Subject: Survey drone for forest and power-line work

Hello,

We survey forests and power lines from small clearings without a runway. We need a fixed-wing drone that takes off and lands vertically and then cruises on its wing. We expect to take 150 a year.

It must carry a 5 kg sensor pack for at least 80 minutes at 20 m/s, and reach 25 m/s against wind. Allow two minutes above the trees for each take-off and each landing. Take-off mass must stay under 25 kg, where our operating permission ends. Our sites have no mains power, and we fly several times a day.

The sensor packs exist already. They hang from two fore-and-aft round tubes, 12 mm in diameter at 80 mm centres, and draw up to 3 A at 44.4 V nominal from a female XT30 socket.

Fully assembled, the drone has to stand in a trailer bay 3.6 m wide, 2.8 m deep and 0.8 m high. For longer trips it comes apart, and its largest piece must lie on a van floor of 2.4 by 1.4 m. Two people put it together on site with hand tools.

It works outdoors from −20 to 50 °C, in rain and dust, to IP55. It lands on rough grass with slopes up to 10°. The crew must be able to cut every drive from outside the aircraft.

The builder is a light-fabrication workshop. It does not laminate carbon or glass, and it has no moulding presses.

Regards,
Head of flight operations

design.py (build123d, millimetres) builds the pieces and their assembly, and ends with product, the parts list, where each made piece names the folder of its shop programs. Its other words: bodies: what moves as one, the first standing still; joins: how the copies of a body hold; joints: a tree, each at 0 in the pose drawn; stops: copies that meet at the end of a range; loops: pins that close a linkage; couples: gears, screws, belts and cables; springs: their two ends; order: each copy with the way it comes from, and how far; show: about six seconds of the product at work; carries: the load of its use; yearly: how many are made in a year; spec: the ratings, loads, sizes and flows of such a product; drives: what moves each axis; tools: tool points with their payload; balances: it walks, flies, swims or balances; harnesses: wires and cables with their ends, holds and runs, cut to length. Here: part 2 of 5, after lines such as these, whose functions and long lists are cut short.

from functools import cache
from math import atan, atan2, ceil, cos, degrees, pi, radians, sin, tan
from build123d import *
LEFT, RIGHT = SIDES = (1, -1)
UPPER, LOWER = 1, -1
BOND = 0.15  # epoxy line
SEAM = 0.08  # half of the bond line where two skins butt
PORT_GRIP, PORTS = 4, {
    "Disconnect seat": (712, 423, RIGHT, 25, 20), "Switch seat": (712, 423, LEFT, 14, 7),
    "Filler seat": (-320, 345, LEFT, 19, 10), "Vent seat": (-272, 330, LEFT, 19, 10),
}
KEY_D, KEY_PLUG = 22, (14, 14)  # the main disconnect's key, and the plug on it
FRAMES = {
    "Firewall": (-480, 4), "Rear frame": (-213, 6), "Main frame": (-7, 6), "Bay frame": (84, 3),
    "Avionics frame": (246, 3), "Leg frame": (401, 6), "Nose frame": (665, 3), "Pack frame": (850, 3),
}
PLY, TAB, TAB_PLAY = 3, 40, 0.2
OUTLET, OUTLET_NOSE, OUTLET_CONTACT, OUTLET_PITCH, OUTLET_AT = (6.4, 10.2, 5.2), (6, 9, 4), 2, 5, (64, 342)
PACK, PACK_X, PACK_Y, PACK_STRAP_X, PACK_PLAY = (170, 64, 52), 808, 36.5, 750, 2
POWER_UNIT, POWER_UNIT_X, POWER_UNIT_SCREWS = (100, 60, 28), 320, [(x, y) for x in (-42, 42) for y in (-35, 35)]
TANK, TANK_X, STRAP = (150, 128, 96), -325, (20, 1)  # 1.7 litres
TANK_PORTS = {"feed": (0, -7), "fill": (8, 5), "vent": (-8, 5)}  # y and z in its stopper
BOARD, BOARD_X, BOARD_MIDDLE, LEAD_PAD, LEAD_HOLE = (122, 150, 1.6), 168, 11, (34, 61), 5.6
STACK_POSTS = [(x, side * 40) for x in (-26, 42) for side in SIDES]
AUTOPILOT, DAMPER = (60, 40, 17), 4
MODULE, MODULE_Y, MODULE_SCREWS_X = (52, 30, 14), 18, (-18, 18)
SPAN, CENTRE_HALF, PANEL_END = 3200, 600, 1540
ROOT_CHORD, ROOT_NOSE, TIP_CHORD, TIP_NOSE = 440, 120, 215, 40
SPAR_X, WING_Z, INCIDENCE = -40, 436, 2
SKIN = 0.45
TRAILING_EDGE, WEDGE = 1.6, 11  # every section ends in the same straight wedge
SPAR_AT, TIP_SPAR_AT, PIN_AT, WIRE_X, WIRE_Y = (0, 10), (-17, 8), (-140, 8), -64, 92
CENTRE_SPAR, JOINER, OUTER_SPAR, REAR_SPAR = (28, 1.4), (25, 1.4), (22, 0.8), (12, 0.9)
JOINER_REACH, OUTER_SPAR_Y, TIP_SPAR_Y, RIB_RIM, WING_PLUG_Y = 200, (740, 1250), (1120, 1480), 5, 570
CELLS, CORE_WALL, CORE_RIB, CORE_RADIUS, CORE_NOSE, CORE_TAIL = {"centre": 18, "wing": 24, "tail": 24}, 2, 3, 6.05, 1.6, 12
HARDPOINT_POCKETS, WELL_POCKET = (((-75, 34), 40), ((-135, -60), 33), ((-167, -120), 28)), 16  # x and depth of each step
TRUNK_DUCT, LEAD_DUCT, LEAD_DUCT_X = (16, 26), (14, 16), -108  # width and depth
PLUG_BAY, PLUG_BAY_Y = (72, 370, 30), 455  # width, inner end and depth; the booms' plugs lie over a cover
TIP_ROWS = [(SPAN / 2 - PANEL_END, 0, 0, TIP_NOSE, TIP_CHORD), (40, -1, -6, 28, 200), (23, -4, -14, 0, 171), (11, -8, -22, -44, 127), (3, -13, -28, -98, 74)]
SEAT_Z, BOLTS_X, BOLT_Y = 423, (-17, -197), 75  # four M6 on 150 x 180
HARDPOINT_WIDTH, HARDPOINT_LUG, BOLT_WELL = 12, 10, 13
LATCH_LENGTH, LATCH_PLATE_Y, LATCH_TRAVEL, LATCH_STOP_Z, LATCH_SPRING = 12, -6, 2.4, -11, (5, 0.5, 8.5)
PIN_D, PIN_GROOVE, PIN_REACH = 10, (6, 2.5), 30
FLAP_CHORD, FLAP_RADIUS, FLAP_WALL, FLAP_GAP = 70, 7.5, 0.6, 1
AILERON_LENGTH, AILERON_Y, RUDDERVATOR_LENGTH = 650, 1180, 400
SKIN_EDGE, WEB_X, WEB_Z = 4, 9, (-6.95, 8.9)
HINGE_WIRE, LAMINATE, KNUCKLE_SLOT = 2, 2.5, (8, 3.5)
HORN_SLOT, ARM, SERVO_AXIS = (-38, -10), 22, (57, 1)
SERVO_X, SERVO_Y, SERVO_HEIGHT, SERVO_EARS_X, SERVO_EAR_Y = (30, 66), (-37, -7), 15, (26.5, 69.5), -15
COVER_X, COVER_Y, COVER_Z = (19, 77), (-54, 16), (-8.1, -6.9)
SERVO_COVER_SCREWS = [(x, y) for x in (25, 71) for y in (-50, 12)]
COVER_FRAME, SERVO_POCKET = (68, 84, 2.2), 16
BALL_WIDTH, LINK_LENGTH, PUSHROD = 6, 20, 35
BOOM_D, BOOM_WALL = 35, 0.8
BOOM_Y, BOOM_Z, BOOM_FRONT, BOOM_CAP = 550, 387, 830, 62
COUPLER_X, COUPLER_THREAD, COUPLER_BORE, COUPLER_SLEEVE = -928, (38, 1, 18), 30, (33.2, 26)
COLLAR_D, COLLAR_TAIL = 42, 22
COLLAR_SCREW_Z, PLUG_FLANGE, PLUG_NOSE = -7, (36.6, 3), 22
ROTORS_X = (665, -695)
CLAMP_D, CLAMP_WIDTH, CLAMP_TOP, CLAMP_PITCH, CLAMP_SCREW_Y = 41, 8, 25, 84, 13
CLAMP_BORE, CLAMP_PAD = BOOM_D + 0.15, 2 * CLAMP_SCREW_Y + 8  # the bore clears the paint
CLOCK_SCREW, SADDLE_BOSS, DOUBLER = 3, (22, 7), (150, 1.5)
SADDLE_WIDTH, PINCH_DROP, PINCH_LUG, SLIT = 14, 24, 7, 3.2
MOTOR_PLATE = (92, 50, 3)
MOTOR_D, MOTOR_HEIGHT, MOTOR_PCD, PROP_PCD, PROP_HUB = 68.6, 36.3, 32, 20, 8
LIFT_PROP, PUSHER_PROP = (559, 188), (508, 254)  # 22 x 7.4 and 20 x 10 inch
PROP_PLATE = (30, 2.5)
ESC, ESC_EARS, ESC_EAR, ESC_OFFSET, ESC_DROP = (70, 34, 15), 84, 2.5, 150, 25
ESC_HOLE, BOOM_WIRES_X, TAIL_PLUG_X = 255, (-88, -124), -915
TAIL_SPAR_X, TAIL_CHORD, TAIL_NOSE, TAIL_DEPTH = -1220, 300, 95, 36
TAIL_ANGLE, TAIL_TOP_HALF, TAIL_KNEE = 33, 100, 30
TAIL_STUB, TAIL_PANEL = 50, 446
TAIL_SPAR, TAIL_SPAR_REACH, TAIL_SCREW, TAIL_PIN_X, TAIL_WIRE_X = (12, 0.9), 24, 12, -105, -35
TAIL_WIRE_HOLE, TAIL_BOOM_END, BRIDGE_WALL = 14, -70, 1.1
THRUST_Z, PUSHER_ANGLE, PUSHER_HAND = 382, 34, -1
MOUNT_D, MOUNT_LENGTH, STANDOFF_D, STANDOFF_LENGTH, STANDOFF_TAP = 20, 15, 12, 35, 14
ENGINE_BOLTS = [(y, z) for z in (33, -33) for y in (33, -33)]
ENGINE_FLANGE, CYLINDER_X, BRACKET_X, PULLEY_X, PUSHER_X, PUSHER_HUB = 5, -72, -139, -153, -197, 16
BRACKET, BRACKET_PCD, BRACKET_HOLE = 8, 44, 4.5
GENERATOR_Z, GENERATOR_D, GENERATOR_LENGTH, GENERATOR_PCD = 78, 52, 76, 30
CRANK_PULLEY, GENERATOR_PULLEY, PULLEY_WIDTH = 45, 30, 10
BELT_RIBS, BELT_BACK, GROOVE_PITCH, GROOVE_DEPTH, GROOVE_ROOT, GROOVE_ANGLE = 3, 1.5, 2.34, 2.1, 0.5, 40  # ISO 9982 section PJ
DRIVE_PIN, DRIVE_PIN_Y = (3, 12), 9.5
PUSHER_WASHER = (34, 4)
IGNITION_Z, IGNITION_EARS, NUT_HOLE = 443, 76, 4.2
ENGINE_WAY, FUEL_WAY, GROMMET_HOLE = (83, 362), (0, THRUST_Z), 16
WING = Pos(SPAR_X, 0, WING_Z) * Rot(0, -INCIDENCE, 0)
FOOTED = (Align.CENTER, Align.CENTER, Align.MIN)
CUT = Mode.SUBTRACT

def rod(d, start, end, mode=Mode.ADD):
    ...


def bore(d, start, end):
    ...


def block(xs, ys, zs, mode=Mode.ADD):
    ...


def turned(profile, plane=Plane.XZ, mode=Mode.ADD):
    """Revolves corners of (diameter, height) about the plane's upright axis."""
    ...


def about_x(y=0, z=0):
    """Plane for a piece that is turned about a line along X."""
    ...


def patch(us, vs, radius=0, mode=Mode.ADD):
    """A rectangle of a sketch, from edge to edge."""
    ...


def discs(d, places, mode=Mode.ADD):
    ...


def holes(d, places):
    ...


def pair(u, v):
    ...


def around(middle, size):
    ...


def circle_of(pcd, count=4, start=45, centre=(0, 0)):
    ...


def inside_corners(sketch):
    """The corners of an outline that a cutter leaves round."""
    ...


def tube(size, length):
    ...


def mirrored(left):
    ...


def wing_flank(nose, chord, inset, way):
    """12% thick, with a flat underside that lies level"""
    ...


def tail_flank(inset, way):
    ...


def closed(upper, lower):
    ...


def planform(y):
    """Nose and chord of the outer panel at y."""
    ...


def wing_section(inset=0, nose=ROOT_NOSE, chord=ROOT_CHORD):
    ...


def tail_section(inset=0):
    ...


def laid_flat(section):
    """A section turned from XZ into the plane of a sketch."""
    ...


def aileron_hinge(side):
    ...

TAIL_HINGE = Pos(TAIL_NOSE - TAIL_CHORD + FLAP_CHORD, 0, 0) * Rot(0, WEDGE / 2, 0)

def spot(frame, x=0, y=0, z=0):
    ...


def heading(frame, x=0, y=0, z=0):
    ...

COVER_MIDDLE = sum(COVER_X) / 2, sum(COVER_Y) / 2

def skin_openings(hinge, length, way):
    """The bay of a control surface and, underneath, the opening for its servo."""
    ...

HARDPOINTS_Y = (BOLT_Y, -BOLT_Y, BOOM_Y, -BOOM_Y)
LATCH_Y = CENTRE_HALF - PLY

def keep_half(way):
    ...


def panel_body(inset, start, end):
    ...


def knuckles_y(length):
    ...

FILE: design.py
def rear_web(ys, slots):
    """Sketched along the hinge and across the section's depth."""
    with BuildPart() as part:
        with BuildSketch():
            patch(ys, WEB_Z)
            for y in slots:
                patch(around(y, LAMINATE + TAB_PLAY), around(0, 6 + TAB_PLAY), mode=CUT)
        extrude(amount=PLY)
    return part.part


AILERON_BAY = AILERON_LENGTH + 2 * (FLAP_GAP + LAMINATE)


def make_wing_web():
    return rear_web(around(0, AILERON_BAY), knuckles_y(AILERON_LENGTH))


def tip_body(inset):
    sections = []
    for k, (inside, z, bank, nose, chord) in enumerate(TIP_ROWS):
        closing = 1.5 * inset * ((k == 0) - (k == len(TIP_ROWS) - 1))
        sections.append(Pos(0, SPAN / 2 - inside, z) * Rot(bank, 0, 0) * Pos(0, closing) * wing_section(inset, nose - k * inset, chord - k * inset))
    return Solid.make_loft([section.outer_wire() for section in sections])


@cache
def make_left_wing_tip():
    with BuildPart() as part:
        add(tip_body(0))
        add(panel_body(SKIN + BOND, PANEL_END - 6, PANEL_END))
        extrude(Pos(0, PANEL_END - 7) * wing_section(2.4, TIP_NOSE, TIP_CHORD), 10, dir=(0, 1, 0), mode=CUT)
        add(tip_body(1), mode=CUT)
    return part.part


def make_right_wing_tip():
    return mirrored(make_left_wing_tip())


def hardpoint_bores():
    """Diameter and centre of the two spar bores; the hardpoint's Y = 0 lies on the wing seat."""
    level = Pos(-SPAR_X, 0, -SEAT_Z) * WING
    return [(size[0] + 0.2, spot(level, x, 0, z)[::2]) for size, (x, z) in ((CENTRE_SPAR, SPAR_AT), (REAR_SPAR, PIN_AT))]


def hardpoint_outline():
    front, rear = (x - SPAR_X for x in BOLTS_X)
    floor, lug = 1.8, HARDPOINT_LUG
    with BuildSketch() as outline:
        Polygon((front + 6, 0), (front + 6, lug), (8, lug), (-8, 37), (-128, 29), (-144, 22), (-144, lug), (rear - 6, lug), (rear - 6, 0),
                (rear + 5, 0), (rear + 8, floor), (-136, floor), (-122, 24), (-12, 31), (-12, 14), (-2, floor), (front - 8, floor), (front - 5, 0), align=None)
        for d, centre in hardpoint_bores():
            discs(d + 5.8, [centre])
        fillet(inside_corners(outline), 2.8)
    return outline.face()


def make_hardpoint():
    """Ties both spars to two bolts; at the booms it arches over the wing's cables."""
    with BuildPart() as part:
        with BuildSketch():
            add(hardpoint_outline())
            for d, centre in hardpoint_bores():
                holes(d, [centre])
        extrude(amount=HARDPOINT_WIDTH / 2, both=True)
        for x in BOLTS_X:
            bore(6.6, (x - SPAR_X, 0, 0), (x - SPAR_X, HARDPOINT_LUG + 1, 0))
    return part.part


def make_latch_housing():
    """On the pin's axis; Y = 0 lies on the end rib."""
    with BuildPart() as part:
        block((-11, 11), (-LATCH_LENGTH, 0), (LATCH_STOP_Z - 2.8, 19))
        block((-8.3, 8.3), around(LATCH_PLATE_Y, 2.5), (-14, 12), CUT)
        bore(LATCH_SPRING[0] + 0.6, (0, LATCH_PLATE_Y, -14), (0, LATCH_PLATE_Y, 9 + LATCH_SPRING[2]))
        bore(PIN_D + 0.3, (0, -LATCH_LENGTH, 0), (0, 0, 0))
        bore(2.1, (0, -LATCH_LENGTH, LATCH_STOP_Z), (0, 0, LATCH_STOP_Z))
    return part.part


def make_latch_plate():
    with BuildPart() as part:
        with BuildSketch():
            patch((-8, 8), (LATCH_STOP_Z, 9), 1)
            patch((-4, 4), (-23, 0), 2)
            holes(PIN_D + 1.2, [(0, -LATCH_TRAVEL)])
            patch((-1.2, 1.2), (LATCH_STOP_Z - LATCH_TRAVEL - 1, LATCH_STOP_Z + 1), 0.5, CUT)
        extrude(amount=2)
    return part.part


def make_latch_spring():
    return tube(LATCH_SPRING[:2], LATCH_SPRING[2])  # the coils' envelope as fitted


def locating_pin_profile():
    """Z = 0 lies in the wing joint; the cone lifts the latch plate."""
    d, (root, width) = PIN_D - 0.05, PIN_GROOVE
    near, far = around(PLY - LATCH_PLATE_Y, width)
    return [(d - 1, -PIN_REACH), (d, 0.5 - PIN_REACH), (d, near), (root, near), (root, far), (d, far), (d, PIN_REACH - 8), (4, PIN_REACH)]


def make_locating_pin():
    with BuildPart() as part:
        turned([(0, -PIN_REACH), *locating_pin_profile(), (0, PIN_REACH)])
    return part.part


# ---------------------------------------------------------------- Control surfaces and servos


def flap_outline(inset):
    radius, lean = FLAP_RADIUS - inset, radians(WEDGE)
    tail = 0.3 - FLAP_CHORD + 6 * inset
    shoulder = (-radius * sin(lean), radius * cos(lean))
    with BuildSketch() as outline:
        with BuildLine():
            ThreePointArc((0, -radius), (radius, 0), shoulder)
            Polyline(shoulder, (tail, radius / cos(lean) + tail * tan(lean)), (tail, -radius), (0, -radius))
        make_face()
    return outline.sketch


def flap_section():
    with BuildSketch() as section:
        add(flap_outline(0))
        add(flap_outline(FLAP_WALL), mode=CUT)
        Rectangle(FLAP_WALL, 2 * FLAP_RADIUS - FLAP_WALL)
        Circle(HINGE_WIRE)
        Circle(HINGE_WIRE / 2 + 0.1, mode=CUT)
    return section.sketch


def control_surface(length):
    with BuildPart() as part:
        extrude(Plane.XZ * flap_section(), length / 2, both=True)
        with BuildSketch():
            with Locations(*[(2, y) for y in knuckles_y(length)]):
                SlotOverall(2 * KNUCKLE_SLOT[0] + 4, KNUCKLE_SLOT[1])
            with Locations((sum(HORN_SLOT) / 2, 0)):
                SlotOverall(HORN_SLOT[1] - HORN_SLOT[0], LAMINATE + TAB_PLAY)
        extrude(amount=10, both=True, mode=CUT)
    return part.part


def make_aileron():
    return control_surface(AILERON_LENGTH)


def make_ruddervator():
    return control_surface(RUDDERVATOR_LENGTH)


def make_hinge_wire(length):
    with BuildPart() as part:
        Cylinder(HINGE_WIRE / 2, length + 2 * (FLAP_GAP + LAMINATE))
    return part.part


def make_hinge_rib():
    """Closes the skins at each end of a control surface and carries its wire."""
    tail = -56
    with BuildPart() as part:
        with BuildSketch():
            Polygon((tail, WEB_Z[0]), (WEB_X, WEB_Z[0]), (WEB_X, WEB_Z[1]), (tail, WEB_Z[1] - (WEB_X - tail) * tan(radians(WEDGE))), align=None)
            holes(HINGE_WIRE + 0.1, [(0, 0)])
        extrude(amount=LAMINATE)
    return part.part


def make_hinge_knuckle():
    with BuildPart() as part:
        with BuildSketch():
            Polygon((0, -3.8), (WEB_X, -6), (WEB_X, 6), (0, 3.8), align=None)
            Circle(3.8)
            patch((WEB_X, WEB_X + PLY), (-3, 3))
            holes(HINGE_WIRE + 0.1, [(0, 0)])
        extrude(amount=LAMINATE)
    return part.part


def make_control_horn():
    aft, front = HORN_SLOT[0] + 1.4, HORN_SLOT[1] - 1.4
    top = [(x, FLAP_RADIUS + x * tan(radians(WEDGE))) for x in (front, aft)]
    with BuildPart() as part:
        with BuildSketch():
            Polygon(*top, (aft, -FLAP_RADIUS), (aft - 4, -FLAP_RADIUS), (aft - 4, -9), (-2, -ARM - 3.5), (3, 2 - ARM), (-7, -FLAP_RADIUS),
                    (front, -FLAP_RADIUS), align=None)
            discs(9.5, [(0, -ARM)])
            holes(3.1, [(0, -ARM)])
        extrude(amount=LAMINATE)
    return part.part


def make_cover_frame():
    """Bonded between the lower skin and the core, about the middle of its cover."""
    (along, middle), seat = COVER_MIDDLE, COVER_Z[1]
    with BuildPart() as part:
        with BuildSketch(Plane.XY.offset(seat)):
            patch(around(along, COVER_FRAME[0]), around(0, COVER_FRAME[1]), CORE_RADIUS)
            patch((COVER_X[0] + 2, COVER_X[1] - 2), (-27, 27), 2, CUT)
        extrude(amount=COVER_FRAME[2])
        for x, y in SERVO_COVER_SCREWS:
            rod(6, (x, y - middle, seat), (x, y - middle, seat + 6))
            bore(1.75, (x, y - middle, seat), (x, y - middle, seat + 6))
    return part.part


def make_plug_cover():
    with BuildPart() as part:
        with BuildSketch(Plane.XY.offset(COVER_Z[0])):
            patch(COVER_X, COVER_Y, 3)
            holes(2.6, SERVO_COVER_SCREWS)
        extrude(amount=COVER_Z[1] - COVER_Z[0])
    return part.part


@cache
def make_servo_cover_a():
    x, z = SERVO_AXIS
    with BuildPart() as part:
        add(make_plug_cover())
        with BuildSketch(Plane.XY.offset(COVER_Z[0])):
            patch(around(x, 24), (-2.5, 2.5), 2)
        extrude(amount=COVER_Z[1] - COVER_Z[0], mode=CUT)
        for ear, out in zip(SERVO_EARS_X, (-1, 1)):
            block((ear + 3.8 * out, ear + 5.2 * out), (COVER_Y[0] + 10, COVER_Y[1] - 10), (COVER_Z[1], z))
            block((ear - 3.2 * out, ear + 5.2 * out), (SERVO_EAR_Y - 7, SERVO_EAR_Y), (COVER_Z[1], z + 4))
            bore(1.75, (ear, SERVO_EAR_Y - 7, z), (ear, SERVO_EAR_Y, z))
    return part.part


def make_servo_cover_b():
    return mirrored(make_servo_cover_a())


def make_servo_case():
    """About its output axis, which runs along Y."""
    aft, front = (x - SERVO_AXIS[0] for x in SERVO_X)
    with BuildPart() as part:
        block((aft, front), SERVO_Y, around(0, SERVO_HEIGHT))
        fillet(part.edges().filter_by(Axis.Y), 1.5)
        block((aft - 7, front + 7), (SERVO_EAR_Y, SERVO_EAR_Y + 2), (-5.5, 5.5))
        rod(12, (0, SERVO_Y[1], 0), (0, SERVO_Y[1] + 2, 0))
        bore(6.05, (0, SERVO_Y[1] - 6, 0), (0, 0, 0))
        for ear in SERVO_EARS_X:
            bore(2.5, (ear - SERVO_AXIS[0], SERVO_EAR_Y, 0), (ear - SERVO_AXIS[0], 0, 0))
    return part.part


def make_servo_arm():
    with BuildPart() as part:
        with BuildSketch(Plane.XZ):
            with Locations((0, -ARM / 2)):
                SlotCenterToCenter(ARM, 7.5, rotation=90)
            holes(3.1, [(0, -ARM)])
        extrude(amount=LAMINATE / 2, both=True)
        rod(10, (0, SERVO_Y[1] + 2.3, 0), (0, LAMINATE / 2, 0))
        rod(6, (0, SERVO_Y[1] - 6, 0), (0, 0, 0))  # 25-tooth spline
    return part.part


def make_link_ball():
    with BuildPart() as part:
        Sphere(3.5)
        Cylinder(2.4, BALL_WIDTH)
        Box(8, 8, BALL_WIDTH, mode=Mode.INTERSECT)
        Cylinder(1.55, BALL_WIDTH, mode=CUT)
    return part.part


def make_link_eye():
    with BuildPart() as part:
        Cylinder(4.8, 3.6)
        rod(5.2, (4, 0, 0), (LINK_LENGTH, 0, 0))
        Sphere(3.55, mode=CUT)
        bore(3, (8, 0, 0), (LINK_LENGTH, 0, 0))
    return part.part


def make_pushrod():
    with BuildPart() as part:
        rod(3, (0, 0, 0), (0, 0, -PUSHROD))
    return part.part


# ---------------------------------------------------------------- Booms and rotors


def inward(x):
    """The way along the boom from a rotor to the wing."""
    return -1 if x > 0 else 1


def boom_holes():
    """Diameter, x and side of the cable holes."""
    return [(GROMMET_HOLE, x, UPPER) for x in BOOM_WIRES_X] + [(GROMMET_HOLE, x + inward(x) * ESC_HOLE, LOWER) for x in ROTORS_X]


CLAMPS_X = [x for rotor in ROTORS_X for x in around(rotor, CLAMP_PITCH)]


def make_boom():
    """Drilled in one jig for the screws that clock the motor clamps and the saddles, and stop them lengthwise."""
    aft = COUPLER_X + COUPLER_THREAD[2]
    with BuildPart() as part:
        add(Plane.YZ.offset(aft) * tube((BOOM_D, BOOM_WALL), BOOM_FRONT - aft))
        for d, x, way in boom_holes() + [(CLOCK_SCREW + 0.05, x, UPPER) for x in CLAMPS_X]:
            bore(d, (x, 0, 0), (x, 0, way * BOOM_D))
        for x in BOLTS_X:
            bore(CLOCK_SCREW + 0.05, (x, -BOOM_D, 0), (x, BOOM_D, 0))
    return part.part


DOUBLER_D, DOUBLER_X = BOOM_D + 2 * (BOND + DOUBLER[1]), around(sum(BOLTS_X) / 2, DOUBLER[0])


def make_boom_doubler():
    """A half shell bonded over the cable holes between the saddles, where the boom is bent most."""
    with BuildPart() as part:
        add(Plane.YZ.offset(DOUBLER_X[0]) * tube((DOUBLER_D, DOUBLER[1]), DOUBLER[0]))
        split(bisect_by=Plane.XY)
        for x in BOOM_WIRES_X:
            bore(GROMMET_HOLE, (x, 0, 0), (x, 0, BOOM_D))
    return part.part


def make_boom_grommet(d=BOOM_D):
    """Follows the boom's wall, of this outside diameter; the boom's axis is X."""
    wall = BOOM_WALL + (d - BOOM_D) / 2
    with BuildPart() as part:
        rod(GROMMET_HOLE + 3, (0, 0, 0), (0, 0, BOOM_D))
        add(Plane.YZ.offset(-20) * tube((d, wall), 40), mode=CUT)
        rod(GROMMET_HOLE, (0, 0, 0), (0, 0, BOOM_D))
        add(Plane.YZ.offset(-20) * tube((d + 1.6, wall + 1.6), 40), mode=Mode.INTERSECT)
        bore(GROMMET_HOLE - 2, (0, 0, 0), (0, 0, BOOM_D))
    return part.part


def make_boom_cap():
    with BuildPart() as part:
        with BuildSketch():
            Ellipse(BOOM_CAP, BOOM_D / 2)
            patch((0, BOOM_CAP), (0, BOOM_D), mode=Mode.INTERSECT)
            patch((-12, 0), (0, BOOM_D / 2 - BOOM_WALL - BOND))
            Ellipse(BOOM_CAP - 2, BOOM_D / 2 - 2, mode=CUT)
        revolve(axis=Axis.X)
    return part.part


def pinch_outline(pad, top, boss=None):
    with BuildSketch() as outline:
        Circle(CLAMP_D / 2)
        patch(around(0, pad), (0, top), 0.5)
        patch(around(0, 2 * PINCH_LUG), (-PINCH_DROP - 5, 0), 1)
        if boss:
            reach, flat = boss
            Polygon((-reach, flat / 2), (-reach, -flat / 2), (6 - reach, -12), (6 - reach, 12), align=None)
        fillet(inside_corners(outline), 2.6)
    return outline.face()


def pinch_ring(width, outline):
    """A slit ring round the boom with a flat pad on top (+Y) and a pinch screw below."""
    with BuildPart() as part:
        with BuildSketch():
            add(outline)
            Circle(CLAMP_BORE / 2, mode=CUT)
            patch(around(0, SLIT), (-CLAMP_D, 0), mode=CUT)
        extrude(amount=width / 2, both=True)
        bore(3.4, (-PINCH_LUG, -PINCH_DROP, 0), (0, -PINCH_DROP, 0))
        bore(3, (0, -PINCH_DROP, 0), (PINCH_LUG, -PINCH_DROP, 0))
    return part.part


def make_boom_saddle():
    top = SEAT_Z - BOOM_Z
    with BuildPart() as part:
        add(pinch_ring(SADDLE_WIDTH, pinch_outline(SADDLE_WIDTH, top, SADDLE_BOSS)))
        bore(6, (0, 0, 0), (0, top, 0))
        bore(CLOCK_SCREW, (0, 0, 0), (-SADDLE_BOSS[0], 0, 0))
    return part.part


def make_motor_clamp():
    with BuildPart() as part:
        add(pinch_ring(CLAMP_WIDTH, pinch_outline(CLAMP_PAD, CLAMP_TOP)))
        bore(CLOCK_SCREW, (0, 0, 0), (0, CLAMP_TOP, 0))
        for x in around(0, 2 * CLAMP_SCREW_Y):
            bore(3, (x, CLAMP_TOP, 0), (x, CLAMP_TOP - 6.5, 0))
            bore(2.5, (x, CLAMP_TOP, 0), (x, CLAMP_TOP - 8, 0))
    return part.part


def make_boom_pylon():
    """Fairs the saddles and the cables between boom and wing"""
    middle, length = sum(BOLTS_X) / 2, BOLTS_X[0] - BOLTS_X[1] + 24
    with BuildPart() as part:
        with BuildSketch():
            for wall, mode in ((0, Mode.ADD), (1.8, CUT)):
                patch(around(middle, length), around(0, 25 - 2 * wall), mode=mode)
                with Locations(*[(x, 0) for x in around(middle, length)]):
                    Ellipse(36 - wall, 12.5 - wall, mode=mode)
        extrude(amount=SEAT_Z - BOOM_Z + 0.5)
        bore(BOOM_D + 2 * BOND, (-400, 0, 0), (400, 0, 0))
        bore(DOUBLER_D + 2 * BOND, (DOUBLER_X[0] - 0.5, 0, 0), (DOUBLER_X[1] + 0.5, 0, 0))
        for x in BOLTS_X:
            bore(CLAMP_D + 2, (x - SADDLE_WIDTH / 2 - 0.5, 0, 0), (x + SADDLE_WIDTH / 2 + 0.5, 0, 0))
    return part.part


PLATE_SCREWS = [(x, y) for x in around(0, CLAMP_PITCH) for y in around(0, 2 * CLAMP_SCREW_Y)]


def make_motor_plate():
    with BuildPart() as part:
        with BuildSketch() as outline:
            RectangleRounded(MOTOR_PLATE[0] + 2, 2 * CLAMP_SCREW_Y + 10, 4)
            Circle(MOTOR_PLATE[1] / 2)
            fillet(inside_corners(outline), 10)
            holes(3.4, PLATE_SCREWS + pair(CLAMP_PITCH / 2, 0))
            holes(4.5, circle_of(MOTOR_PCD))
            holes(18, [(0, 0), *pair(27, 0)])
        extrude(amount=MOTOR_PLATE[2])
    return part.part


def make_controller_saddle():
    """Bonded under the boom, whose axis is X."""
    with BuildPart() as part:
        block((-6, 6), (-9, 9), (-ESC_DROP, 0))
        bore(4, (0, 0, -ESC_DROP), (0, 0, 0))
        bore(BOOM_D + 2 * BOND, (-6, 0, 0), (6, 0, 0))
    return part.part


def make_controller():
    """Potted speed controller in a finned case."""
    length, width, height = ESC
    with BuildPart() as part:
        with BuildSketch():
            RectangleRounded(ESC_EARS + 9, 14, 4)
            holes(3.4, pair(ESC_EARS / 2, 0))
        extrude(amount=ESC_EAR)
        with BuildSketch():
            RectangleRounded(length, width, 3)
        extrude(amount=height)
        with BuildSketch(Plane.XY.offset(height)):
            with GridLocations(0, 4, 1, 7):
                Rectangle(length, 2.4)
        extrude(amount=-2.5, mode=CUT)
    return part.part


def coupler_profiles():
    """Outside and bore of the tail joint's three rings; Z runs forward from the joint."""
    thread, _, length = COUPLER_THREAD
    (sleeve, lap), (flange, land), nose = COUPLER_SLEEVE, PLUG_FLANGE, COUPLER_BORE - 0.06
    end, tail = length + lap, -land - lap
    return {
        "socket": ([(thread - 1.6, 0), (thread, 0.8), (thread, length), (sleeve, length), (sleeve, end - 0.4), (sleeve - 0.8, end)],
                   [(COUPLER_BORE + 1, 0), (COUPLER_BORE, 0.5), (COUPLER_BORE, end)]),
        "plug": ([(sleeve - 0.8, tail), (sleeve, tail + 0.4), (sleeve, -land), (flange, -land), (flange, 0), (nose, 0), (nose, PLUG_NOSE - 0.5), (nose - 1, PLUG_NOSE)],
                 [(30.5, tail), (30.5, -land - 3), (27, -land), (27, PLUG_NOSE)]),
        "collar": ([(37.6, -COLLAR_TAIL), (COLLAR_D, -land - 3), (COLLAR_D, length - 0.5), (COLLAR_D - 1, length)],
                   [(BOOM_D + 0.3, -COLLAR_TAIL), (BOOM_D + 0.3, -land), (thread, -land), (thread, length)]),
    }


def make_coupler(ring):
    """A set screw locks the collar on the tail boom. The collar's knurl is not drawn"""
    outside, inside = coupler_profiles()[ring]
    with BuildPart() as part:
        turned(outside + inside[::-1])
        if ring == "collar":
            bore(3, (0, 0, COLLAR_SCREW_Z), (0, -COLLAR_D, COLLAR_SCREW_Z))
    return part.part


def make_motor_base():
    with BuildPart() as part:
        turned([(16, 0), (48, 0), (60, 2), (60, 5), (22, 5), (22, 28), (16, 28), (16, 23), (14, 23), (14, 7), (16, 7)])
        with BuildSketch():
            discs(4, circle_of(MOTOR_PCD, start=0))
            discs(11, circle_of(40))
        extrude(amount=5, mode=CUT)
    return part.part


def make_motor_stator():
    with BuildPart() as part:
        with BuildSketch(Plane.XY.offset(8)):
            Circle(31)
            Circle(11, mode=CUT)
            with PolarLocations(27, 24):
                Rectangle(10, 1.4, mode=CUT)
        extrude(amount=18)
    return part.part


def make_motor_bearing():
    with BuildPart() as part:
        turned([(8, 0), (16, 0), (16, 5), (8, 5)])
    return part.part


def make_motor_rotor():
    with BuildPart() as part:
        turned([(0, 1), (10, 1), (10, 2), (7.98, 2), (7.98, 28), (10, 28), (10, 30), (65.6, 30), (65.6, 6), (MOTOR_D, 6), (MOTOR_D, 31), (64, 33),
                (28, 33), (28, MOTOR_HEIGHT), (4, MOTOR_HEIGHT), (4, MOTOR_HEIGHT + 5), (0, MOTOR_HEIGHT + 5)])
        with BuildSketch(Plane.XY.offset(8)):
            with PolarLocations(32.2, 28):
                Rectangle(1.6, 5.5)
        extrude(amount=18)
        with BuildSketch(Plane.XY.offset(30)):
            discs(13, circle_of(46, 6))
            discs(3, pair(PROP_PCD / 2, 0))
        extrude(amount=7, mode=CUT)
    return part.part


def blade_section(nose, depth):
    return Wire([Edge.make_bezier((0, nose, 0), (0, nose, 0.8 * depth), (0, 0, 0.5 * depth), (0, -nose, 0)),
                 Edge.make_bezier((0, -nose, 0), (0, 0, -0.5 * depth), (0, nose, -0.8 * depth), (0, nose, 0))])


def propeller(size, hub_d, hub, hand, stout):
    """Two blades that push along +Z when they turn with the hand about it."""
    radius, pitch = size[0] / 2, size[1]
    rows = [(8, 0.075 * radius, 0.7 * hub, 0), (0.15 * radius, 0.11 * radius, 0.62 * hub, 14)]
    rows += [(r * radius, c * radius, stout * c * radius, degrees(atan(pitch / (2 * pi * r * radius))))
             for r, c in ((0.3, 0.17), (0.5, 0.165), (0.72, 0.13), (0.9, 0.09), (1, 0.04))]
    blade = Solid.make_loft([Pos(r, 0, hub / 2) * Rot(hand * twist, 0, 0) * blade_section(hand * chord / 2, depth) for r, chord, depth, twist in rows])
    with BuildPart() as part:
        Cylinder(hub_d / 2, hub, align=FOOTED)
        with PolarLocations(0, 2):
            add(blade)
    return part.part


def make_lift_propeller(hand):
    with BuildPart() as part:
        add(propeller(LIFT_PROP, 32, PROP_HUB, hand, 0.09))
        with BuildSketch():
            Circle(2.05)
            discs(3.2, pair(PROP_PCD / 2, 0))
        extrude(amount=PROP_HUB, mode=CUT)
    return part.part


def make_hub_plate():
    with BuildPart() as part:
        with BuildSketch():
            Circle(PROP_PLATE[0] / 2)
            holes(3.3, pair(PROP_PCD / 2, 0))
            holes(6, [(0, 0)])
        extrude(amount=PROP_PLATE[1])
    return part.part


# ---------------------------------------------------------------- Tail


def make_tail_boom():
    """In the frame of its socket; the cable hole looks along the panel."""
    with BuildPart() as part:
        add(Plane.YZ.offset(TAIL_BOOM_END) * tube((BOOM_D, BOOM_WALL), COUPLER_X - PLUG_FLANGE[1] - TAIL_SPAR_X - TAIL_BOOM_END))
        bore(TAIL_WIRE_HOLE, (TAIL_WIRE_X, 0, 0), (TAIL_WIRE_X, BOOM_D, 0))
    return part.part


def panel_seat(end):
    """Spar socket, cross screw, pin hole and windows behind a face that a tail panel butts on; the end's Y points at the panel."""
    def at(x, depth, z=0):
        return spot(end, x, -depth, z)
    rod(TAIL_SPAR[0] + 4, at(0, 0), at(0, TAIL_SPAR_REACH + 1))
    rod(9.5, at(0, TAIL_SCREW, 0.5 - TAIL_DEPTH / 2), at(0, TAIL_SCREW, TAIL_DEPTH / 2 - 0.5))
    rod(8, at(TAIL_PIN_X, 0), at(TAIL_PIN_X, 10))
    bore(TAIL_SPAR[0] + 0.3, at(0, 0), at(0, TAIL_SPAR_REACH + 1))
    bore(3.4, at(0, TAIL_SCREW, -8), at(0, TAIL_SCREW, 8))
    bore(6.2, at(0, TAIL_SCREW, -8), at(0, TAIL_SCREW, -20))
    bore(4, at(0, TAIL_SCREW, 8), at(0, TAIL_SCREW, 20))
    bore(4.3, at(TAIL_PIN_X, 0), at(TAIL_PIN_X, 10))
    for x, d in ((TAIL_WIRE_X, 24), (-70, 20), (35, 24)):
        bore(d, at(x, 0), at(x, 2))


@cache
def make_right_tail_socket():
    """On the boom's axis; Y runs along the panel."""
    front, tail, outer = TAIL_NOSE + 20, TAIL_NOSE - TAIL_CHORD - 4, BOOM_D + 2.4
    with BuildPart() as part:
        extrude(tail_section(), TAIL_STUB, dir=(0, 1, 0))
        extrude(Pos(0, 12) * tail_section(0.9), TAIL_STUB - 13.5, dir=(0, 1, 0), mode=CUT)
        turned([(0, tail), (7, tail), (24, -160), (33, -115), (outer, TAIL_BOOM_END - 2), (outer, front), (0, front)], about_x())
        turned([(0, tail), (5, tail), (22.2, -160), (31.2, -115), (BOOM_D - 2, TAIL_BOOM_END), (BOOM_D + 0.3, TAIL_BOOM_END),
                (BOOM_D + 0.3, front), (0, front)], about_x(), CUT)
        panel_seat(Pos(0, TAIL_STUB))
        bore(TAIL_WIRE_HOLE - 1, (TAIL_WIRE_X, 0, 0), (TAIL_WIRE_X, TAIL_STUB, 0))
    return part.part


def make_left_tail_socket():
    return mirrored(make_right_tail_socket())


KNEE_RUN = TAIL_KNEE * tan(radians(TAIL_ANGLE / 2))
BRIDGE_STUB = (BOOM_Y - TAIL_TOP_HALF) / cos(radians(TAIL_ANGLE)) - TAIL_STUB - TAIL_PANEL
KNEE = Pos(0, TAIL_TOP_HALF) * Rot(-TAIL_ANGLE, 0, 0)


def bridge_half(section, stub, start=0):
    flat = TAIL_TOP_HALF - KNEE_RUN
    with BuildPart() as part:
        extrude(Pos(0, start) * section, flat - start, dir=(0, 1, 0))
        revolve(Pos(0, flat) * section, Axis((0, flat, -TAIL_KNEE), (-1, 0, 0)), TAIL_ANGLE)
        extrude(KNEE * Pos(0, KNEE_RUN) * section, stub - KNEE_RUN, dir=heading(KNEE, y=1))
    return part.part


@cache
def make_left_tail_bridge():
    with BuildPart() as part:
        add(bridge_half(tail_section(), BRIDGE_STUB))
        add(bridge_half(tail_section(BRIDGE_WALL), BRIDGE_STUB - 1.5), mode=CUT)
        add(bridge_half(Face.make_rect(BRIDGE_WALL, TAIL_DEPTH - 1, Plane.XZ), BRIDGE_STUB - 1, 12))
        panel_seat(KNEE * Pos(0, BRIDGE_STUB))
    return part.part


def make_right_tail_bridge():
    """With the spigot that is bonded into the left half."""
    with BuildPart() as part:
        add(mirrored(make_left_tail_bridge()))
        extrude(tail_section(0.5), 3, dir=(0, -1, 0))
        extrude(tail_section(BRIDGE_WALL + BOND), 10, dir=(0, 1, 0))
        extrude(tail_section(2 * BRIDGE_WALL + BOND), 10, both=True, mode=CUT)
    return part.part


@cache
def make_tail_skin(way):
    with BuildPart() as part:
        extrude(tail_section(), TAIL_PANEL / 2 - 2 * SEAM, both=True)
        extrude(tail_section(SKIN), TAIL_PANEL / 2, both=True, mode=CUT)
        keep_half(way)
        extrude(skin_openings(TAIL_HINGE, RUDDERVATOR_LENGTH, way), 60, both=True, mode=CUT)
    return part.part


def make_left_tail_lower_skin():
    return mirrored(make_tail_skin(LOWER))


def make_tail_end_rib():
    with BuildPart() as part:
        with BuildSketch():
            add(laid_flat(tail_section(SKIN + BOND)))
            patch((-400, TAIL_NOSE - TAIL_CHORD + CORE_TAIL), (-99, 99), mode=CUT)
            holes(TAIL_SPAR[0] + 0.2, [(0, 0)])
            holes(4.2, [(TAIL_PIN_X, 0)])
            holes(20, [(TAIL_WIRE_X, 0)])
        extrude(amount=PLY)
    return part.part


def make_tail_web():
    return rear_web(around(0, TAIL_PANEL - 2 * (PLY + SEAM)), knuckles_y(RUDDERVATOR_LENGTH))


def make_tail_spar():
    length = TAIL_PANEL + 2 * TAIL_SPAR_REACH
    with BuildPart() as part:
        add(tube(TAIL_SPAR, length))
        for z in around(length / 2, TAIL_PANEL + 2 * TAIL_SCREW):
            bore(3.4, (0, -10, z), (0, 10, z))
    return part.part


# ---------------------------------------------------------------- Foam cores

PANELS_Y = {"centre": around(0, 2 * CENTRE_HALF), "wing": (CENTRE_HALF, PANEL_END), "tail": around(0, TAIL_PANEL)}


def core_flank(panel, y, way):
    size = planform(y if panel == "wing" else CENTRE_HALF)
    return [Pos(0, y) * edge for edge in (tail_flank(SKIN + BOND, way) if panel == "tail" else wing_flank(*size, SKIN + BOND, way))]


def core_frame(panel, side=LEFT):
    """A core's own frame lies on the flat of its underside, under the panel's origin."""
    root, tip = (core_flank(panel, y, LOWER)[-1] for y in PANELS_Y[panel])
    aft, front, out = (Vector(point.X, side * point.Y, point.Z) for point in (root @ 1, root @ 0, tip @ 1))
    normal = side * (front - aft).cross(out - aft).normalized()
    return Plane(normal * normal.dot(aft), x_dir=front - aft, z_dir=normal).location


@cache
def core_body(panel):
    """All that the skins of a panel enclose."""
    ends = [closed(core_flank(panel, y, UPPER), core_flank(panel, y, LOWER)) for y in PANELS_Y[panel]]
    return Solid.make_loft([(core_frame(panel).inverse() * section).outer_wire() for section in ends], ruled=True)


def pocket(xs, ys, depth=None, place=Location()):
    """Corners and depth; without a depth it goes through."""
    return [spot(place, x, y)[:2] for x, y in ((xs[0], ys[0]), (xs[1], ys[0]), (xs[1], ys[1]), (xs[0], ys[1]))], depth


def pocket_outline(corners):
    with BuildSketch() as outline:
        Polygon(*corners, align=None)
        fillet(outline.vertices(), CORE_RADIUS)
    return outline.face()


def spar_lane(panel, size, at, ys):
    """Foaming epoxy beds the tube between two walls, in the notches of the cross ribs."""
    x, _, z = spot(core_frame(panel).inverse(), at[0], ys[0], at[1])
    return around(x, size[0] + 2 * BOND), (ys[0] - 2 * CORE_RADIUS, ys[1] + 2 * CORE_RADIUS), round(z + size[0] / 2 + BOND, 1)


def hinge_in_core(panel, hinge):
    place = core_frame(panel).inverse() * hinge
    x, y, _ = heading(place, x=1)
    return Pos(*spot(place)[:2]) * Rot(0, 0, degrees(atan2(y, x)))


def servo_pockets(hinge):
    (along, middle), (length, width, thickness) = COVER_MIDDLE, COVER_FRAME
    return [pocket((0, along + length / 2 + 0.5), around(middle, width + 1), thickness + BOND, hinge), pocket(COVER_X, COVER_Y, SERVO_POCKET, hinge)]


def grid(panel, ribs, lanes):
    """Notches for the lanes of spars and cables, and the cells that share out each bay beside them."""
    def rim(y, hinged):
        nose, chord = (TAIL_NOSE, TAIL_CHORD) if panel == "tail" else planform(max(y, CENTRE_HALF))
        return nose - chord + 2 * CORE_WALL + (FLAP_CHORD + WEB_X + PLY if hinged else CORE_TAIL), nose - CORE_NOSE - 2 * CORE_WALL

    cells = [pocket(*lane) for lane in lanes]
    for inner, outer in zip(ribs, ribs[1:]):
        ys, middle = (inner + CORE_RIB / 2, outer - CORE_RIB / 2), (inner + outer) / 2
        hinged = panel == "tail" or middle > AILERON_Y - AILERON_BAY / 2
        walls = sorted(x + way * CORE_WALL / 2 for xs, (near, far), _ in lanes if near < middle < far for x, way in zip(xs, (-1, 1)))
        rows = [[aft - CORE_WALL / 2, *walls, front + CORE_WALL / 2] for aft, front in (rim(y, hinged) for y in ys)]
        for n in range(len(walls) + 1):
            count = ceil((rows[0][n + 1] - rows[0][n]) / (CELLS[panel] + CORE_WALL))
            count = min(count, int((rows[1][n + 1] - rows[1][n]) / (2 * CORE_RADIUS + CORE_WALL + 0.1)))
            for k in range(count):
                near, far = ([(row[n] + (k + step) * (row[n + 1] - row[n]) / count + (0.5 - step) * CORE_WALL, y) for step in (0, 1)] for row, y in zip(rows, ys))
                cells.append((near + far[::-1], None))
    return cells

def centre_core_cuts():
    """The outline in plan, and the pockets."""
    (width, start, depth), end, span = PLUG_BAY, LATCH_Y - BOND, PANELS_Y["centre"]
    with BuildSketch() as plan:
        patch((ROOT_NOSE - ROOT_CHORD + CORE_TAIL, ROOT_NOSE - CORE_NOSE), (-end, end))
    ribs = [BOLT_Y - WELL_POCKET, 210, start - WELL_POCKET, BOOM_Y - WELL_POCKET, end - CORE_RIB / 2]
    pockets = grid("centre", sorted(side * y for y in ribs for side in SIDES),
                   [spar_lane("centre", CENTRE_SPAR, SPAR_AT, span), spar_lane("centre", REAR_SPAR, PIN_AT, span)])
    pockets += [pocket(xs, around(y, WELL_POCKET), step) for y in HARDPOINTS_Y for xs, step in HARDPOINT_POCKETS]
    pockets += [pocket(around(x - SPAR_X, WELL_POCKET), around(y, WELL_POCKET)) for x in BOLTS_X for y in HARDPOINTS_Y]
    for side in SIDES:
        beyond = side * (CENTRE_HALF + 10)
        pockets += [pocket(around(WIRE_X, TRUNK_DUCT[0]), (side * WIRE_Y, side * start), TRUNK_DUCT[1]),
                    pocket(around(WIRE_X, 40), around(side * WIRE_Y, 40), TRUNK_DUCT[1]), pocket(around(WIRE_X, width), (side * start, beyond), depth),
                    pocket(around(PIN_AT[0], 30), (side * (LATCH_Y - LATCH_LENGTH - 4), beyond))]
    return plan.sketch, pockets


def wing_core_cuts():
    hinge, (width, depth) = hinge_in_core("wing", aileron_hinge(LEFT)), LEAD_DUCT
    root, tip, joined = CENTRE_HALF + PLY + 2 * BOND, PANEL_END - 7, CENTRE_HALF + JOINER_REACH + 25
    ends = [(y, *planform(y)) for y in (root, tip)]
    with BuildSketch() as plan:
        Polygon(*[(nose - CORE_NOSE, y) for y, nose, _ in ends], *[(nose - chord + CORE_TAIL, y) for y, nose, chord in ends[::-1]], align=None)
        with Locations(hinge):
            patch((-2 * FLAP_CHORD, WEB_X + PLY + BOND), around(0, AILERON_BAY + 2 * CORE_RADIUS), CORE_RADIUS, CUT)
    servo, lap = around(round(spot(hinge, *COVER_MIDDLE)[1]), COVER_FRAME[1]), (TIP_SPAR_Y[0] - 5, OUTER_SPAR_Y[1] + 5)
    outer, thin = spar_lane("wing", OUTER_SPAR, SPAR_AT, lap), spar_lane("wing", REAR_SPAR, TIP_SPAR_AT, (lap[1], TIP_SPAR_Y[1]))
    lanes = [spar_lane("wing", JOINER, SPAR_AT, (root, joined)), spar_lane("wing", REAR_SPAR, PIN_AT, (root, CENTRE_HALF + JOINER_REACH)),
             spar_lane("wing", OUTER_SPAR, SPAR_AT, (joined, lap[0])), ((thin[0][0], outer[0][1]), *outer[1:]), thin,
             (around(LEAD_DUCT_X, width), (CENTRE_HALF - 10, servo[0] + 20), depth)]
    pockets = grid("wing", [root + CORE_RIB / 2, 715, joined, 970, servo[0], servo[1], lap[1], 1400, tip - CORE_RIB / 2], lanes)
    return plan.sketch, [*pockets, *servo_pockets(hinge), pocket((LEAD_DUCT_X - width / 2, WIRE_X + width), (CENTRE_HALF - 10, CENTRE_HALF + 50), depth)]


def tail_core_cuts():
    hinge, end, width = hinge_in_core("tail", TAIL_HINGE), TAIL_PANEL / 2 - PLY - BOND, LEAD_DUCT[0]
    with BuildSketch() as plan:
        patch((spot(hinge, WEB_X + PLY + BOND)[0], TAIL_NOSE - CORE_NOSE - 0.4), (-end, end))
    lanes = [spar_lane("tail", TAIL_SPAR, (0, 0), PANELS_Y["tail"]), (around(TAIL_WIRE_X, width), (-end - 10, COVER_Y[0] + width), TAIL_DEPTH - 10)]
    pockets = grid("tail", [CORE_RIB / 2 - end, *around(COVER_MIDDLE[1], COVER_FRAME[1] - 2 * CORE_RIB), end - CORE_RIB / 2], lanes)
    crossing = pocket((spot(hinge, SERVO_AXIS[0])[0], TAIL_WIRE_X + width / 2), (COVER_Y[0], COVER_Y[0] + width), SERVO_POCKET)
    pins = [pocket(around(TAIL_PIN_X, width), around(y, 2 * width), TAIL_DEPTH / 3 + 1) for y in PANELS_Y["tail"]]
    return plan.sketch, [*pockets, *servo_pockets(hinge), crossing, *pins]


CORE_CUTS = {"centre": centre_core_cuts, "wing": wing_core_cuts, "tail": tail_core_cuts}


@cache
def make_core(panel):
    """Of the two hands, this is the left wing's and the right tail panel's."""
    plan, pockets = CORE_CUTS[panel]()
    through = core_body(panel).bounding_box().max.Z + 1
    with BuildPart() as part:
        extrude(plan, through)
        for depth in dict.fromkeys(depth for _, depth in pockets):
            extrude([pocket_outline(corners) for corners, deep in pockets if deep == depth], depth or through, dir=(0, 0, 1), mode=CUT)
        add(core_body(panel), mode=Mode.INTERSECT)
    return part.part


def make_right_wing_core():
    return mirrored(make_core("wing"))


def make_left_tail_core():
    return mirrored(make_core("tail"))


# ---------------------------------------------------------------- Engine and generator


def make_engine_crankcase():
    with BuildPart() as part:
        with BuildSketch(Plane.YZ):
            for angle in (45, -45):
                SlotOverall(110, 17, rotation=angle)
            holes(5.5, ENGINE_BOLTS)
        extrude(amount=-ENGINE_FLANGE)
        turned([(0, 0), (50, 0), (50, -36), (60, -42), (60, -102), (36, -120), (34, BRACKET_X + 7), (54, BRACKET_X + 7), (54, BRACKET_X),
                (30, BRACKET_X), (30, BRACKET_X - 7), (0, BRACKET_X - 7)], about_x())
        block(around(CYLINDER_X, 48), (-34, 34), (-22, 22))
        block((-40, -10), (-15, 15), (0, 31))
        bore(15.04, (-96, 0, 0), (PULLEY_X, 0, 0))
        bore(50, (-48, 0, 0), (-96, 0, 0))
        for y, z in circle_of(BRACKET_PCD):
            bore(4, (BRACKET_X, y, z), (BRACKET_X + 7, y, z))
    return part.part


def make_engine_crankshaft():
    end = PUSHER_X - PUSHER_HUB - 17
    with BuildPart() as part:
        turned([(0, -50), (46, -50), (46, -95.9), (15, -95.9), (15, PULLEY_X + 6.9), (28, PULLEY_X + 6.9), (28, PULLEY_X), (9.97, PULLEY_X),
                (9.97, PUSHER_X - 12), (8, PUSHER_X - 12), (8, end), (0, end)], about_x())
        for x, throw in ((CYLINDER_X + 8, 14), (CYLINDER_X - 8, -14)):
            bore(48, (x - 5, 0, 0), (x + 5, 0, 0))
            rod(10, (x - 5, throw, 0), (x + 5, throw, 0))
        block((PULLEY_X - 16, PULLEY_X - 32), (-5, 5), (4.5, 6), CUT)
    return part.part


def make_engine_cylinder():
    """Z runs outward from the crankcase."""
    with BuildPart() as part:
        block((-24, 24), (-22, 22), (0, 6))
        Cylinder(20, 76, align=FOOTED)
        with BuildSketch(*[Plane.XY.offset(22 + 6 * k) for k in range(10)]):
            RectangleRounded(66, 62, 16)
        extrude(amount=2)
        block((-14, 14), (-33, 0), (10, 38))
        bore(32, (0, 0, 0), (0, 0, 66))
    return part.part


def make_spark_plug_cap():
    with BuildPart() as part:
        turned([(0, 0), (17, 0), (17, 26), (13, 30), (0, 30)])
        rod(11, (0, 0, 20), (0, 24, 20))
    return part.part


def make_silencer():
    """Under its cylinder's port, which is the origin; the tail pipe points down."""
    with BuildPart() as part:
        turned([(0, -36), (32, -36), (42, -30), (42, 78), (32, 84), (0, 84)], about_x(z=-31))
        rod(22, (0, 0, 0), (0, 0, -20))
        rod(18, (68, 0, -40), (68, 0, -108))
        bore(40, (-29, 0, -31), (77, 0, -31))
        bore(19, (0, 0, 0), (0, 0, -20))
        bore(16, (68, 0, -40), (68, 0, -108))
    return part.part


def make_carburettor():
    with BuildPart() as part:
        block((-39, -11), (-15, 15), (31, 60))
        fillet(part.edges().filter_by(Axis.Z), 4)
        rod(24, (-25, 0, 60), (-25, 0, 108))
        rod(22, (-25, 0, 94), (-8, 0, 94))
        rod(5, (-25, 15, 52), (-25, 22, 52))
    return part.part


def make_throttle_actuator():
    with BuildPart() as part:
        block((-37, -13), (-37, -15), (46, 59))
        fillet(part.edges().filter_by(Axis.Y), 1.5)
    return part.part


def make_air_filter():
    with BuildPart() as part:
        turned([(0, -8), (56, -8), (68, -4), (68, 0), (62, 0), (62, 28), (68, 28), (68, 33), (0, 33)], about_x(z=106))
        with BuildSketch(Plane.YZ):
            with Locations((0, 106)), PolarLocations(31, 24):
                Rectangle(4, 3)
        extrude(amount=28)
    return part.part


def make_engine_standoff():
    with BuildPart() as part:
        turned([(5, 0), (STANDOFF_D - 1, 0), (STANDOFF_D, 0.5), (STANDOFF_D, STANDOFF_LENGTH - 0.5), (STANDOFF_D - 1, STANDOFF_LENGTH), (5, STANDOFF_LENGTH),
                (5, STANDOFF_LENGTH - STANDOFF_TAP), (4.2, STANDOFF_LENGTH - STANDOFF_TAP), (4.2, STANDOFF_TAP), (5, STANDOFF_TAP)])
    return part.part


def make_engine_mount():
    """Rubber bobbin with an M5 stud at each end."""
    with BuildPart() as part:
        turned([(0, -11), (5, -11), (5, 0), (MOUNT_D, 0), (MOUNT_D, 2), (MOUNT_D - 3, MOUNT_LENGTH / 2), (MOUNT_D, MOUNT_LENGTH - 2),
                (MOUNT_D, MOUNT_LENGTH), (5, MOUNT_LENGTH), (5, MOUNT_LENGTH + 10), (0, MOUNT_LENGTH + 10)])
    return part.part


BRACKET_SCREWS = circle_of(BRACKET_PCD) + circle_of(GENERATOR_PCD, centre=(0, GENERATOR_Z))


def make_generator_bracket():
    """A full plate, so stiff that the overhung generator does not resonate at any speed of the engine."""
    with BuildPart() as part:
        with BuildSketch():
            with Locations((0, GENERATOR_Z / 2)):
                SlotCenterToCenter(GENERATOR_Z, 56, rotation=90)
            holes(30.2, [(0, 0)])
            holes(12, [(0, GENERATOR_Z)])
            holes(BRACKET_HOLE, BRACKET_SCREWS)
        extrude(amount=BRACKET)
    return part.part


def make_generator_stator():
    """X = 0 lies on the bracket."""
    with BuildPart() as part:
        turned([(8.04, 0), (GENERATOR_D - 4, 0), (GENERATOR_D - 4, GENERATOR_LENGTH - 5), (36, GENERATOR_LENGTH), (0, GENERATOR_LENGTH),
                (0, GENERATOR_LENGTH - 8), (31, GENERATOR_LENGTH - 8), (31, 9), (8.04, 9)], about_x())
        with BuildSketch(Plane.YZ.offset(6)):
            with PolarLocations(GENERATOR_D / 2 - 2, 16):
                Rectangle(4, 3)
        extrude(amount=GENERATOR_LENGTH - 16)
        for y, z in circle_of(GENERATOR_PCD):
            bore(4, (0, y, z), (7, y, z))
    return part.part


def make_generator_rotor():
    end = PULLEY_X - BRACKET_X - 20
    with BuildPart() as part:
        turned([(0, end), (7.97, end), (7.97, 9.1), (30, 9.1), (30, GENERATOR_LENGTH - 8.1), (0, GENERATOR_LENGTH - 8.1)], about_x())
        block((end, end + 10), (-4, 4), (3.5, 5), CUT)
    return part.part


# Outside diameter, hub diameter, length, bore and place of the set screw
PULLEYS = {"crank": (CRANK_PULLEY, 28, PULLEY_X - PUSHER_X, 10, 24), "generator": (GENERATOR_PULLEY, 20, 20, 8, 15)}
GROOVES = [(k - (BELT_RIBS - 1) / 2) * GROOVE_PITCH for k in range(BELT_RIBS)]


def groove_corners(middle, depth, play=0):
    """Place across the pulley and depth under its rim."""
    def half(at):
        return GROOVE_ROOT / 2 + (GROOVE_DEPTH - at) * tan(radians(GROOVE_ANGLE / 2)) - play
    return [(middle + way * half(at), at) for way, at in ((-1, 0), (-1, depth), (1, depth), (1, 0))]


def drive_pin_holes(face, play):
    for y in around(0, 2 * DRIVE_PIN_Y):
        bore(DRIVE_PIN[0] + play, (0, y, face), (0, y, face - DRIVE_PIN[1] / 2 - 1))


def make_pulley(which):
    """Z runs aft. The crank's pulley also drives the propeller, by two pins."""
    rim, hub, length, hole, screw_z = PULLEYS[which]
    grooves = [(rim - 2 * depth, PULLEY_WIDTH / 2 + z) for middle in GROOVES for z, depth in groove_corners(middle, GROOVE_DEPTH)]
    with BuildPart() as part:
        turned([(hole + 1, 0), (rim, 0), *grooves, (rim, PULLEY_WIDTH), (hub, PULLEY_WIDTH), (hub, length), (hole, length), (hole, 0.5)])
        bore(4, (0, 0, screw_z), (hub, 0, screw_z))
        if which == "crank":
            drive_pin_holes(length, 0.05)
    return part.part


def make_generator_belt():
    """Stretched on by 1.7%, so that it needs no tensioner."""
    large, small = CRANK_PULLEY / 2, GENERATOR_PULLEY / 2
    rise = (large - small) / GENERATOR_Z
    run = (1 - rise ** 2) ** 0.5
    low, high = pair(large * run, large * rise), pair(small * run, GENERATOR_Z + small * rise)
    edge = BELT_RIBS * GROOVE_PITCH / 2
    ribs = [corner for middle in GROOVES for corner in groove_corners(middle, GROOVE_DEPTH - 0.3, 0.01)]
    with BuildPart() as part:
        with BuildLine(Plane.YZ) as path:
            RadiusArc((0, -large), low[0], -large)
            Line(low[0], high[0])
            ThreePointArc(high[0], (0, GENERATOR_Z + small), high[1])
            Line(high[1], low[1])
            RadiusArc(low[1], (0, -large), -large)
        with BuildSketch(Plane((0, 0, -large - 0.02), x_dir=(1, 0, 0), z_dir=(0, -1, 0))):
            Polygon((-edge, -BELT_BACK), (edge, -BELT_BACK), (edge, 0), *ribs[::-1], (-edge, 0), align=None)
        sweep(path=path.wire())
    return part.part


def make_pusher_propeller():
    with BuildPart() as part:
        add(propeller(PUSHER_PROP, 38, PUSHER_HUB, PUSHER_HAND, 0.16))
        bore(10, (0, 0, 0), (0, 0, PUSHER_HUB))
        drive_pin_holes(PUSHER_HUB, 0.2)
    return part.part


def make_pusher_washer():
    with BuildPart() as part:
        with BuildSketch():
            Circle(PUSHER_WASHER[0] / 2)
            holes(8.4, [(0, 0)])
        extrude(amount=PUSHER_WASHER[1])
    return part.part


def make_ignition_module():
    with BuildPart() as part:
        with BuildSketch():
            RectangleRounded(IGNITION_EARS + 9, 12, 4)
            holes(3.4, pair(IGNITION_EARS / 2, 0))
        extrude(amount=ESC_EAR)
        with BuildSketch():
            RectangleRounded(64, 28, 3)
        extrude(amount=15)
    return part.part


def make_fuel_tank():
    length, width, height = TANK
    with BuildPart() as part:
        Box(length, width, height, align=FOOTED)
        fillet(part.edges(), 10)
        rod(30, (-length / 2, 0, height / 2), (-length / 2 - 10, 0, height / 2))
        with BuildPart(mode=CUT) as room:
            block(around(0, length - 3), around(0, width - 3), (1.5, height - 1.5))
            fillet(room.edges(), 8.5)
        for y, z in TANK_PORTS.values():
            bore(3, (0, y, height / 2 + z), (-length, y, height / 2 + z))
    return part.part


def make_fuel_valve(spout=0):
    """Body of the filler and of the vent, with an M10 x 1 neck. The vent's spout throws overflow clear of the pod, outboard of the silencers."""
    with BuildPart() as part:
        turned([(3, -16), (5, -16), (5, -9), (10, -9), (10, 0), (18, 0), (18, 3), (13, 3), (13, 9), (0, 9), (0, 4), (3, 4)])
        if spout:
            rod(5, (0, 0, 9), (0, 0, spout))
            bore(3, (0, 0, 0), (0, 0, spout))
    return part.part


# ---------------------------------------------------------------- Supply and avionics


def strap(width, height, radius):
    """Webbing round a load and the tray under it."""
    with BuildPart() as part:
        for grow, mode in ((STRAP[1], Mode.ADD), (0, CUT)):
            with BuildSketch(Plane.YZ) as loop:
                patch(around(0, width + 2 * grow), (-PLY - grow, height + grow))
                fillet(loop.vertices().group_by(Axis.Y)[-1], radius + grow)
            extrude(amount=STRAP[0] / 2, both=True, mode=mode)
    return part.part


def make_battery_strap():
    return strap(*PACK[1:], 4)


def make_tank_strap():
    return strap(*TANK[1:], 10)


def make_battery():
    with BuildPart() as part:
        Box(*PACK, align=FOOTED)
        fillet(part.edges().filter_by(Axis.X), 4)
    return part.part


def make_distribution_board():
    with BuildPart() as part:
        with BuildSketch():
            patch(around(BOARD_MIDDLE, BOARD[0]), around(0, BOARD[1]))
            holes(3.2, STACK_POSTS)
            holes(LEAD_HOLE, [(LEAD_PAD[0], side * LEAD_PAD[1]) for side in SIDES])
        extrude(amount=BOARD[2])
    return part.part


def make_autopilot():
    with BuildPart() as part:
        Box(*AUTOPILOT, align=FOOTED)
        fillet(part.edges().filter_by(Axis.Z), 3)
        chamfer(part.edges().group_by(Axis.Z)[-1], 1.5)
    return part.part


def make_damping_pad():
    with BuildPart() as part:
        with BuildSketch():
            RectangleRounded(AUTOPILOT[0] - 6, AUTOPILOT[1] - 10, 3)
        extrude(amount=DAMPER)
    return part.part


def make_module():
    """Case of the satellite receiver, the radio and the air data unit, with two M3 underneath."""
    with BuildPart() as part:
        Box(*MODULE, align=FOOTED)
        fillet(part.edges().filter_by(Axis.Z), 2)
        for x in MODULE_SCREWS_X:
            bore(3, (x, 0, 0), (x, 0, 7))
    return part.part


def make_satellite_antenna():
    """Helix antenna on an SMA bulkhead stud, 1/4-36."""
    with BuildPart() as part:
        turned([(0, -15), (6.35, -15), (6.35, 0), (28, 0), (28, 8), (26, 10), (25, 52), (0, 52)])
        fillet(part.edges().sort_by(Axis.Z)[-1], 6)
    return part.part


def make_radio_antenna():
    """Elbow whip on an SMA bulkhead stud, 1/4-36, folded forward."""
    with BuildPart() as part:
        turned([(0, -15), (6.35, -15), (6.35, 0), (16, 0), (16, 14), (14, 16), (14, 39), (0, 39)])
        turned([(0, 0), (12, 0), (12, 40), (9, 152), (0, 154)], about_x(z=31))
    return part.part


def make_pitot_probe():
    """In the tip of the nose"""
    with BuildPart() as part:
        turned([(2, -22), (4, -22), (4, -14), (6, -14), (6, 0), (9, 0), (4, 8), (4, 58), (2, 60)])
    return part.part


def make_ignition_switch():
    with BuildPart() as part:
        turned([(0, -14), (9.5, -14), (9.5, -PORT_GRIP), (7, -PORT_GRIP), (7, 4), (3, 4), (4, 14), (0, 14)])
        for x in around(0, 4):
            block(around(x, 2), (-0.3, 0.3), (-18, -14))
    return part.part


def make_disconnect_socket():
    neck, (plug, depth) = PORTS["Disconnect seat"][4], KEY_PLUG
    with BuildPart() as part:
        turned([(0, -20), (neck - 1.5, -20), (neck - 1.5, -9), (neck, -9), (neck, 0), (neck + 4, 0), (neck + 4, 2), (plug + 0.1, 2),
                (plug + 0.1, 1.5 - depth), (0, 1.5 - depth)])
    return part.part


def make_disconnect_key():
    plug, depth = KEY_PLUG
    with BuildPart() as part:
        turned([(0, 2 - depth), (plug - 1, 2 - depth), (plug, 2.5 - depth), (plug, 2), (KEY_D - 5, 2), (KEY_D - 5, 9), (KEY_D, 11), (KEY_D, 14),
                (KEY_D - 2, 15), (0, 15)])
    return part.part


def make_payload_socket():
    """Female XT30. X = 0 lies on the bay frame's aft face, and the nose points into the payload bay."""
    with BuildPart() as part:
        Box(*OUTLET, align=(Align.MIN, Align.CENTER, Align.CENTER))
        Box(*OUTLET_NOSE, align=(Align.MAX, Align.CENTER, Align.CENTER))
        for y in around(0, OUTLET_PITCH):
            bore(OUTLET_CONTACT, (0, y, 0), (-OUTLET_NOSE[0], y, 0))
    return part.part


def make_power_unit():
    """Starter-generator controller in a finned case."""
    length, width, height = POWER_UNIT
    with BuildPart() as part:
        with BuildSketch():
            RectangleRounded(length, width + 20, 4)
            holes(3.4, POWER_UNIT_SCREWS)
        extrude(amount=ESC_EAR)
        with BuildSketch():
            RectangleRounded(length, width, 1)
        extrude(amount=height)
        with BuildSketch(Plane.XY.offset(height)):
            with GridLocations(0, 6, 1, 9):
                Rectangle(length, 4)
        extrude(amount=-7, mode=CUT)
    return part.part


def grommet(way, hole, grip):
    lip = hole + min(1.8, hole / 8)
    with BuildPart() as part:
        turned([(way, -1.5), (lip, -1.5), (lip, 0), (hole, 0), (hole, grip), (lip, grip), (lip, grip + 1.5), (way, grip + 1.5)])
    return part.part


def make_firewall_grommet():
    return grommet(8, GROMMET_HOLE, FRAMES["Firewall"][1])
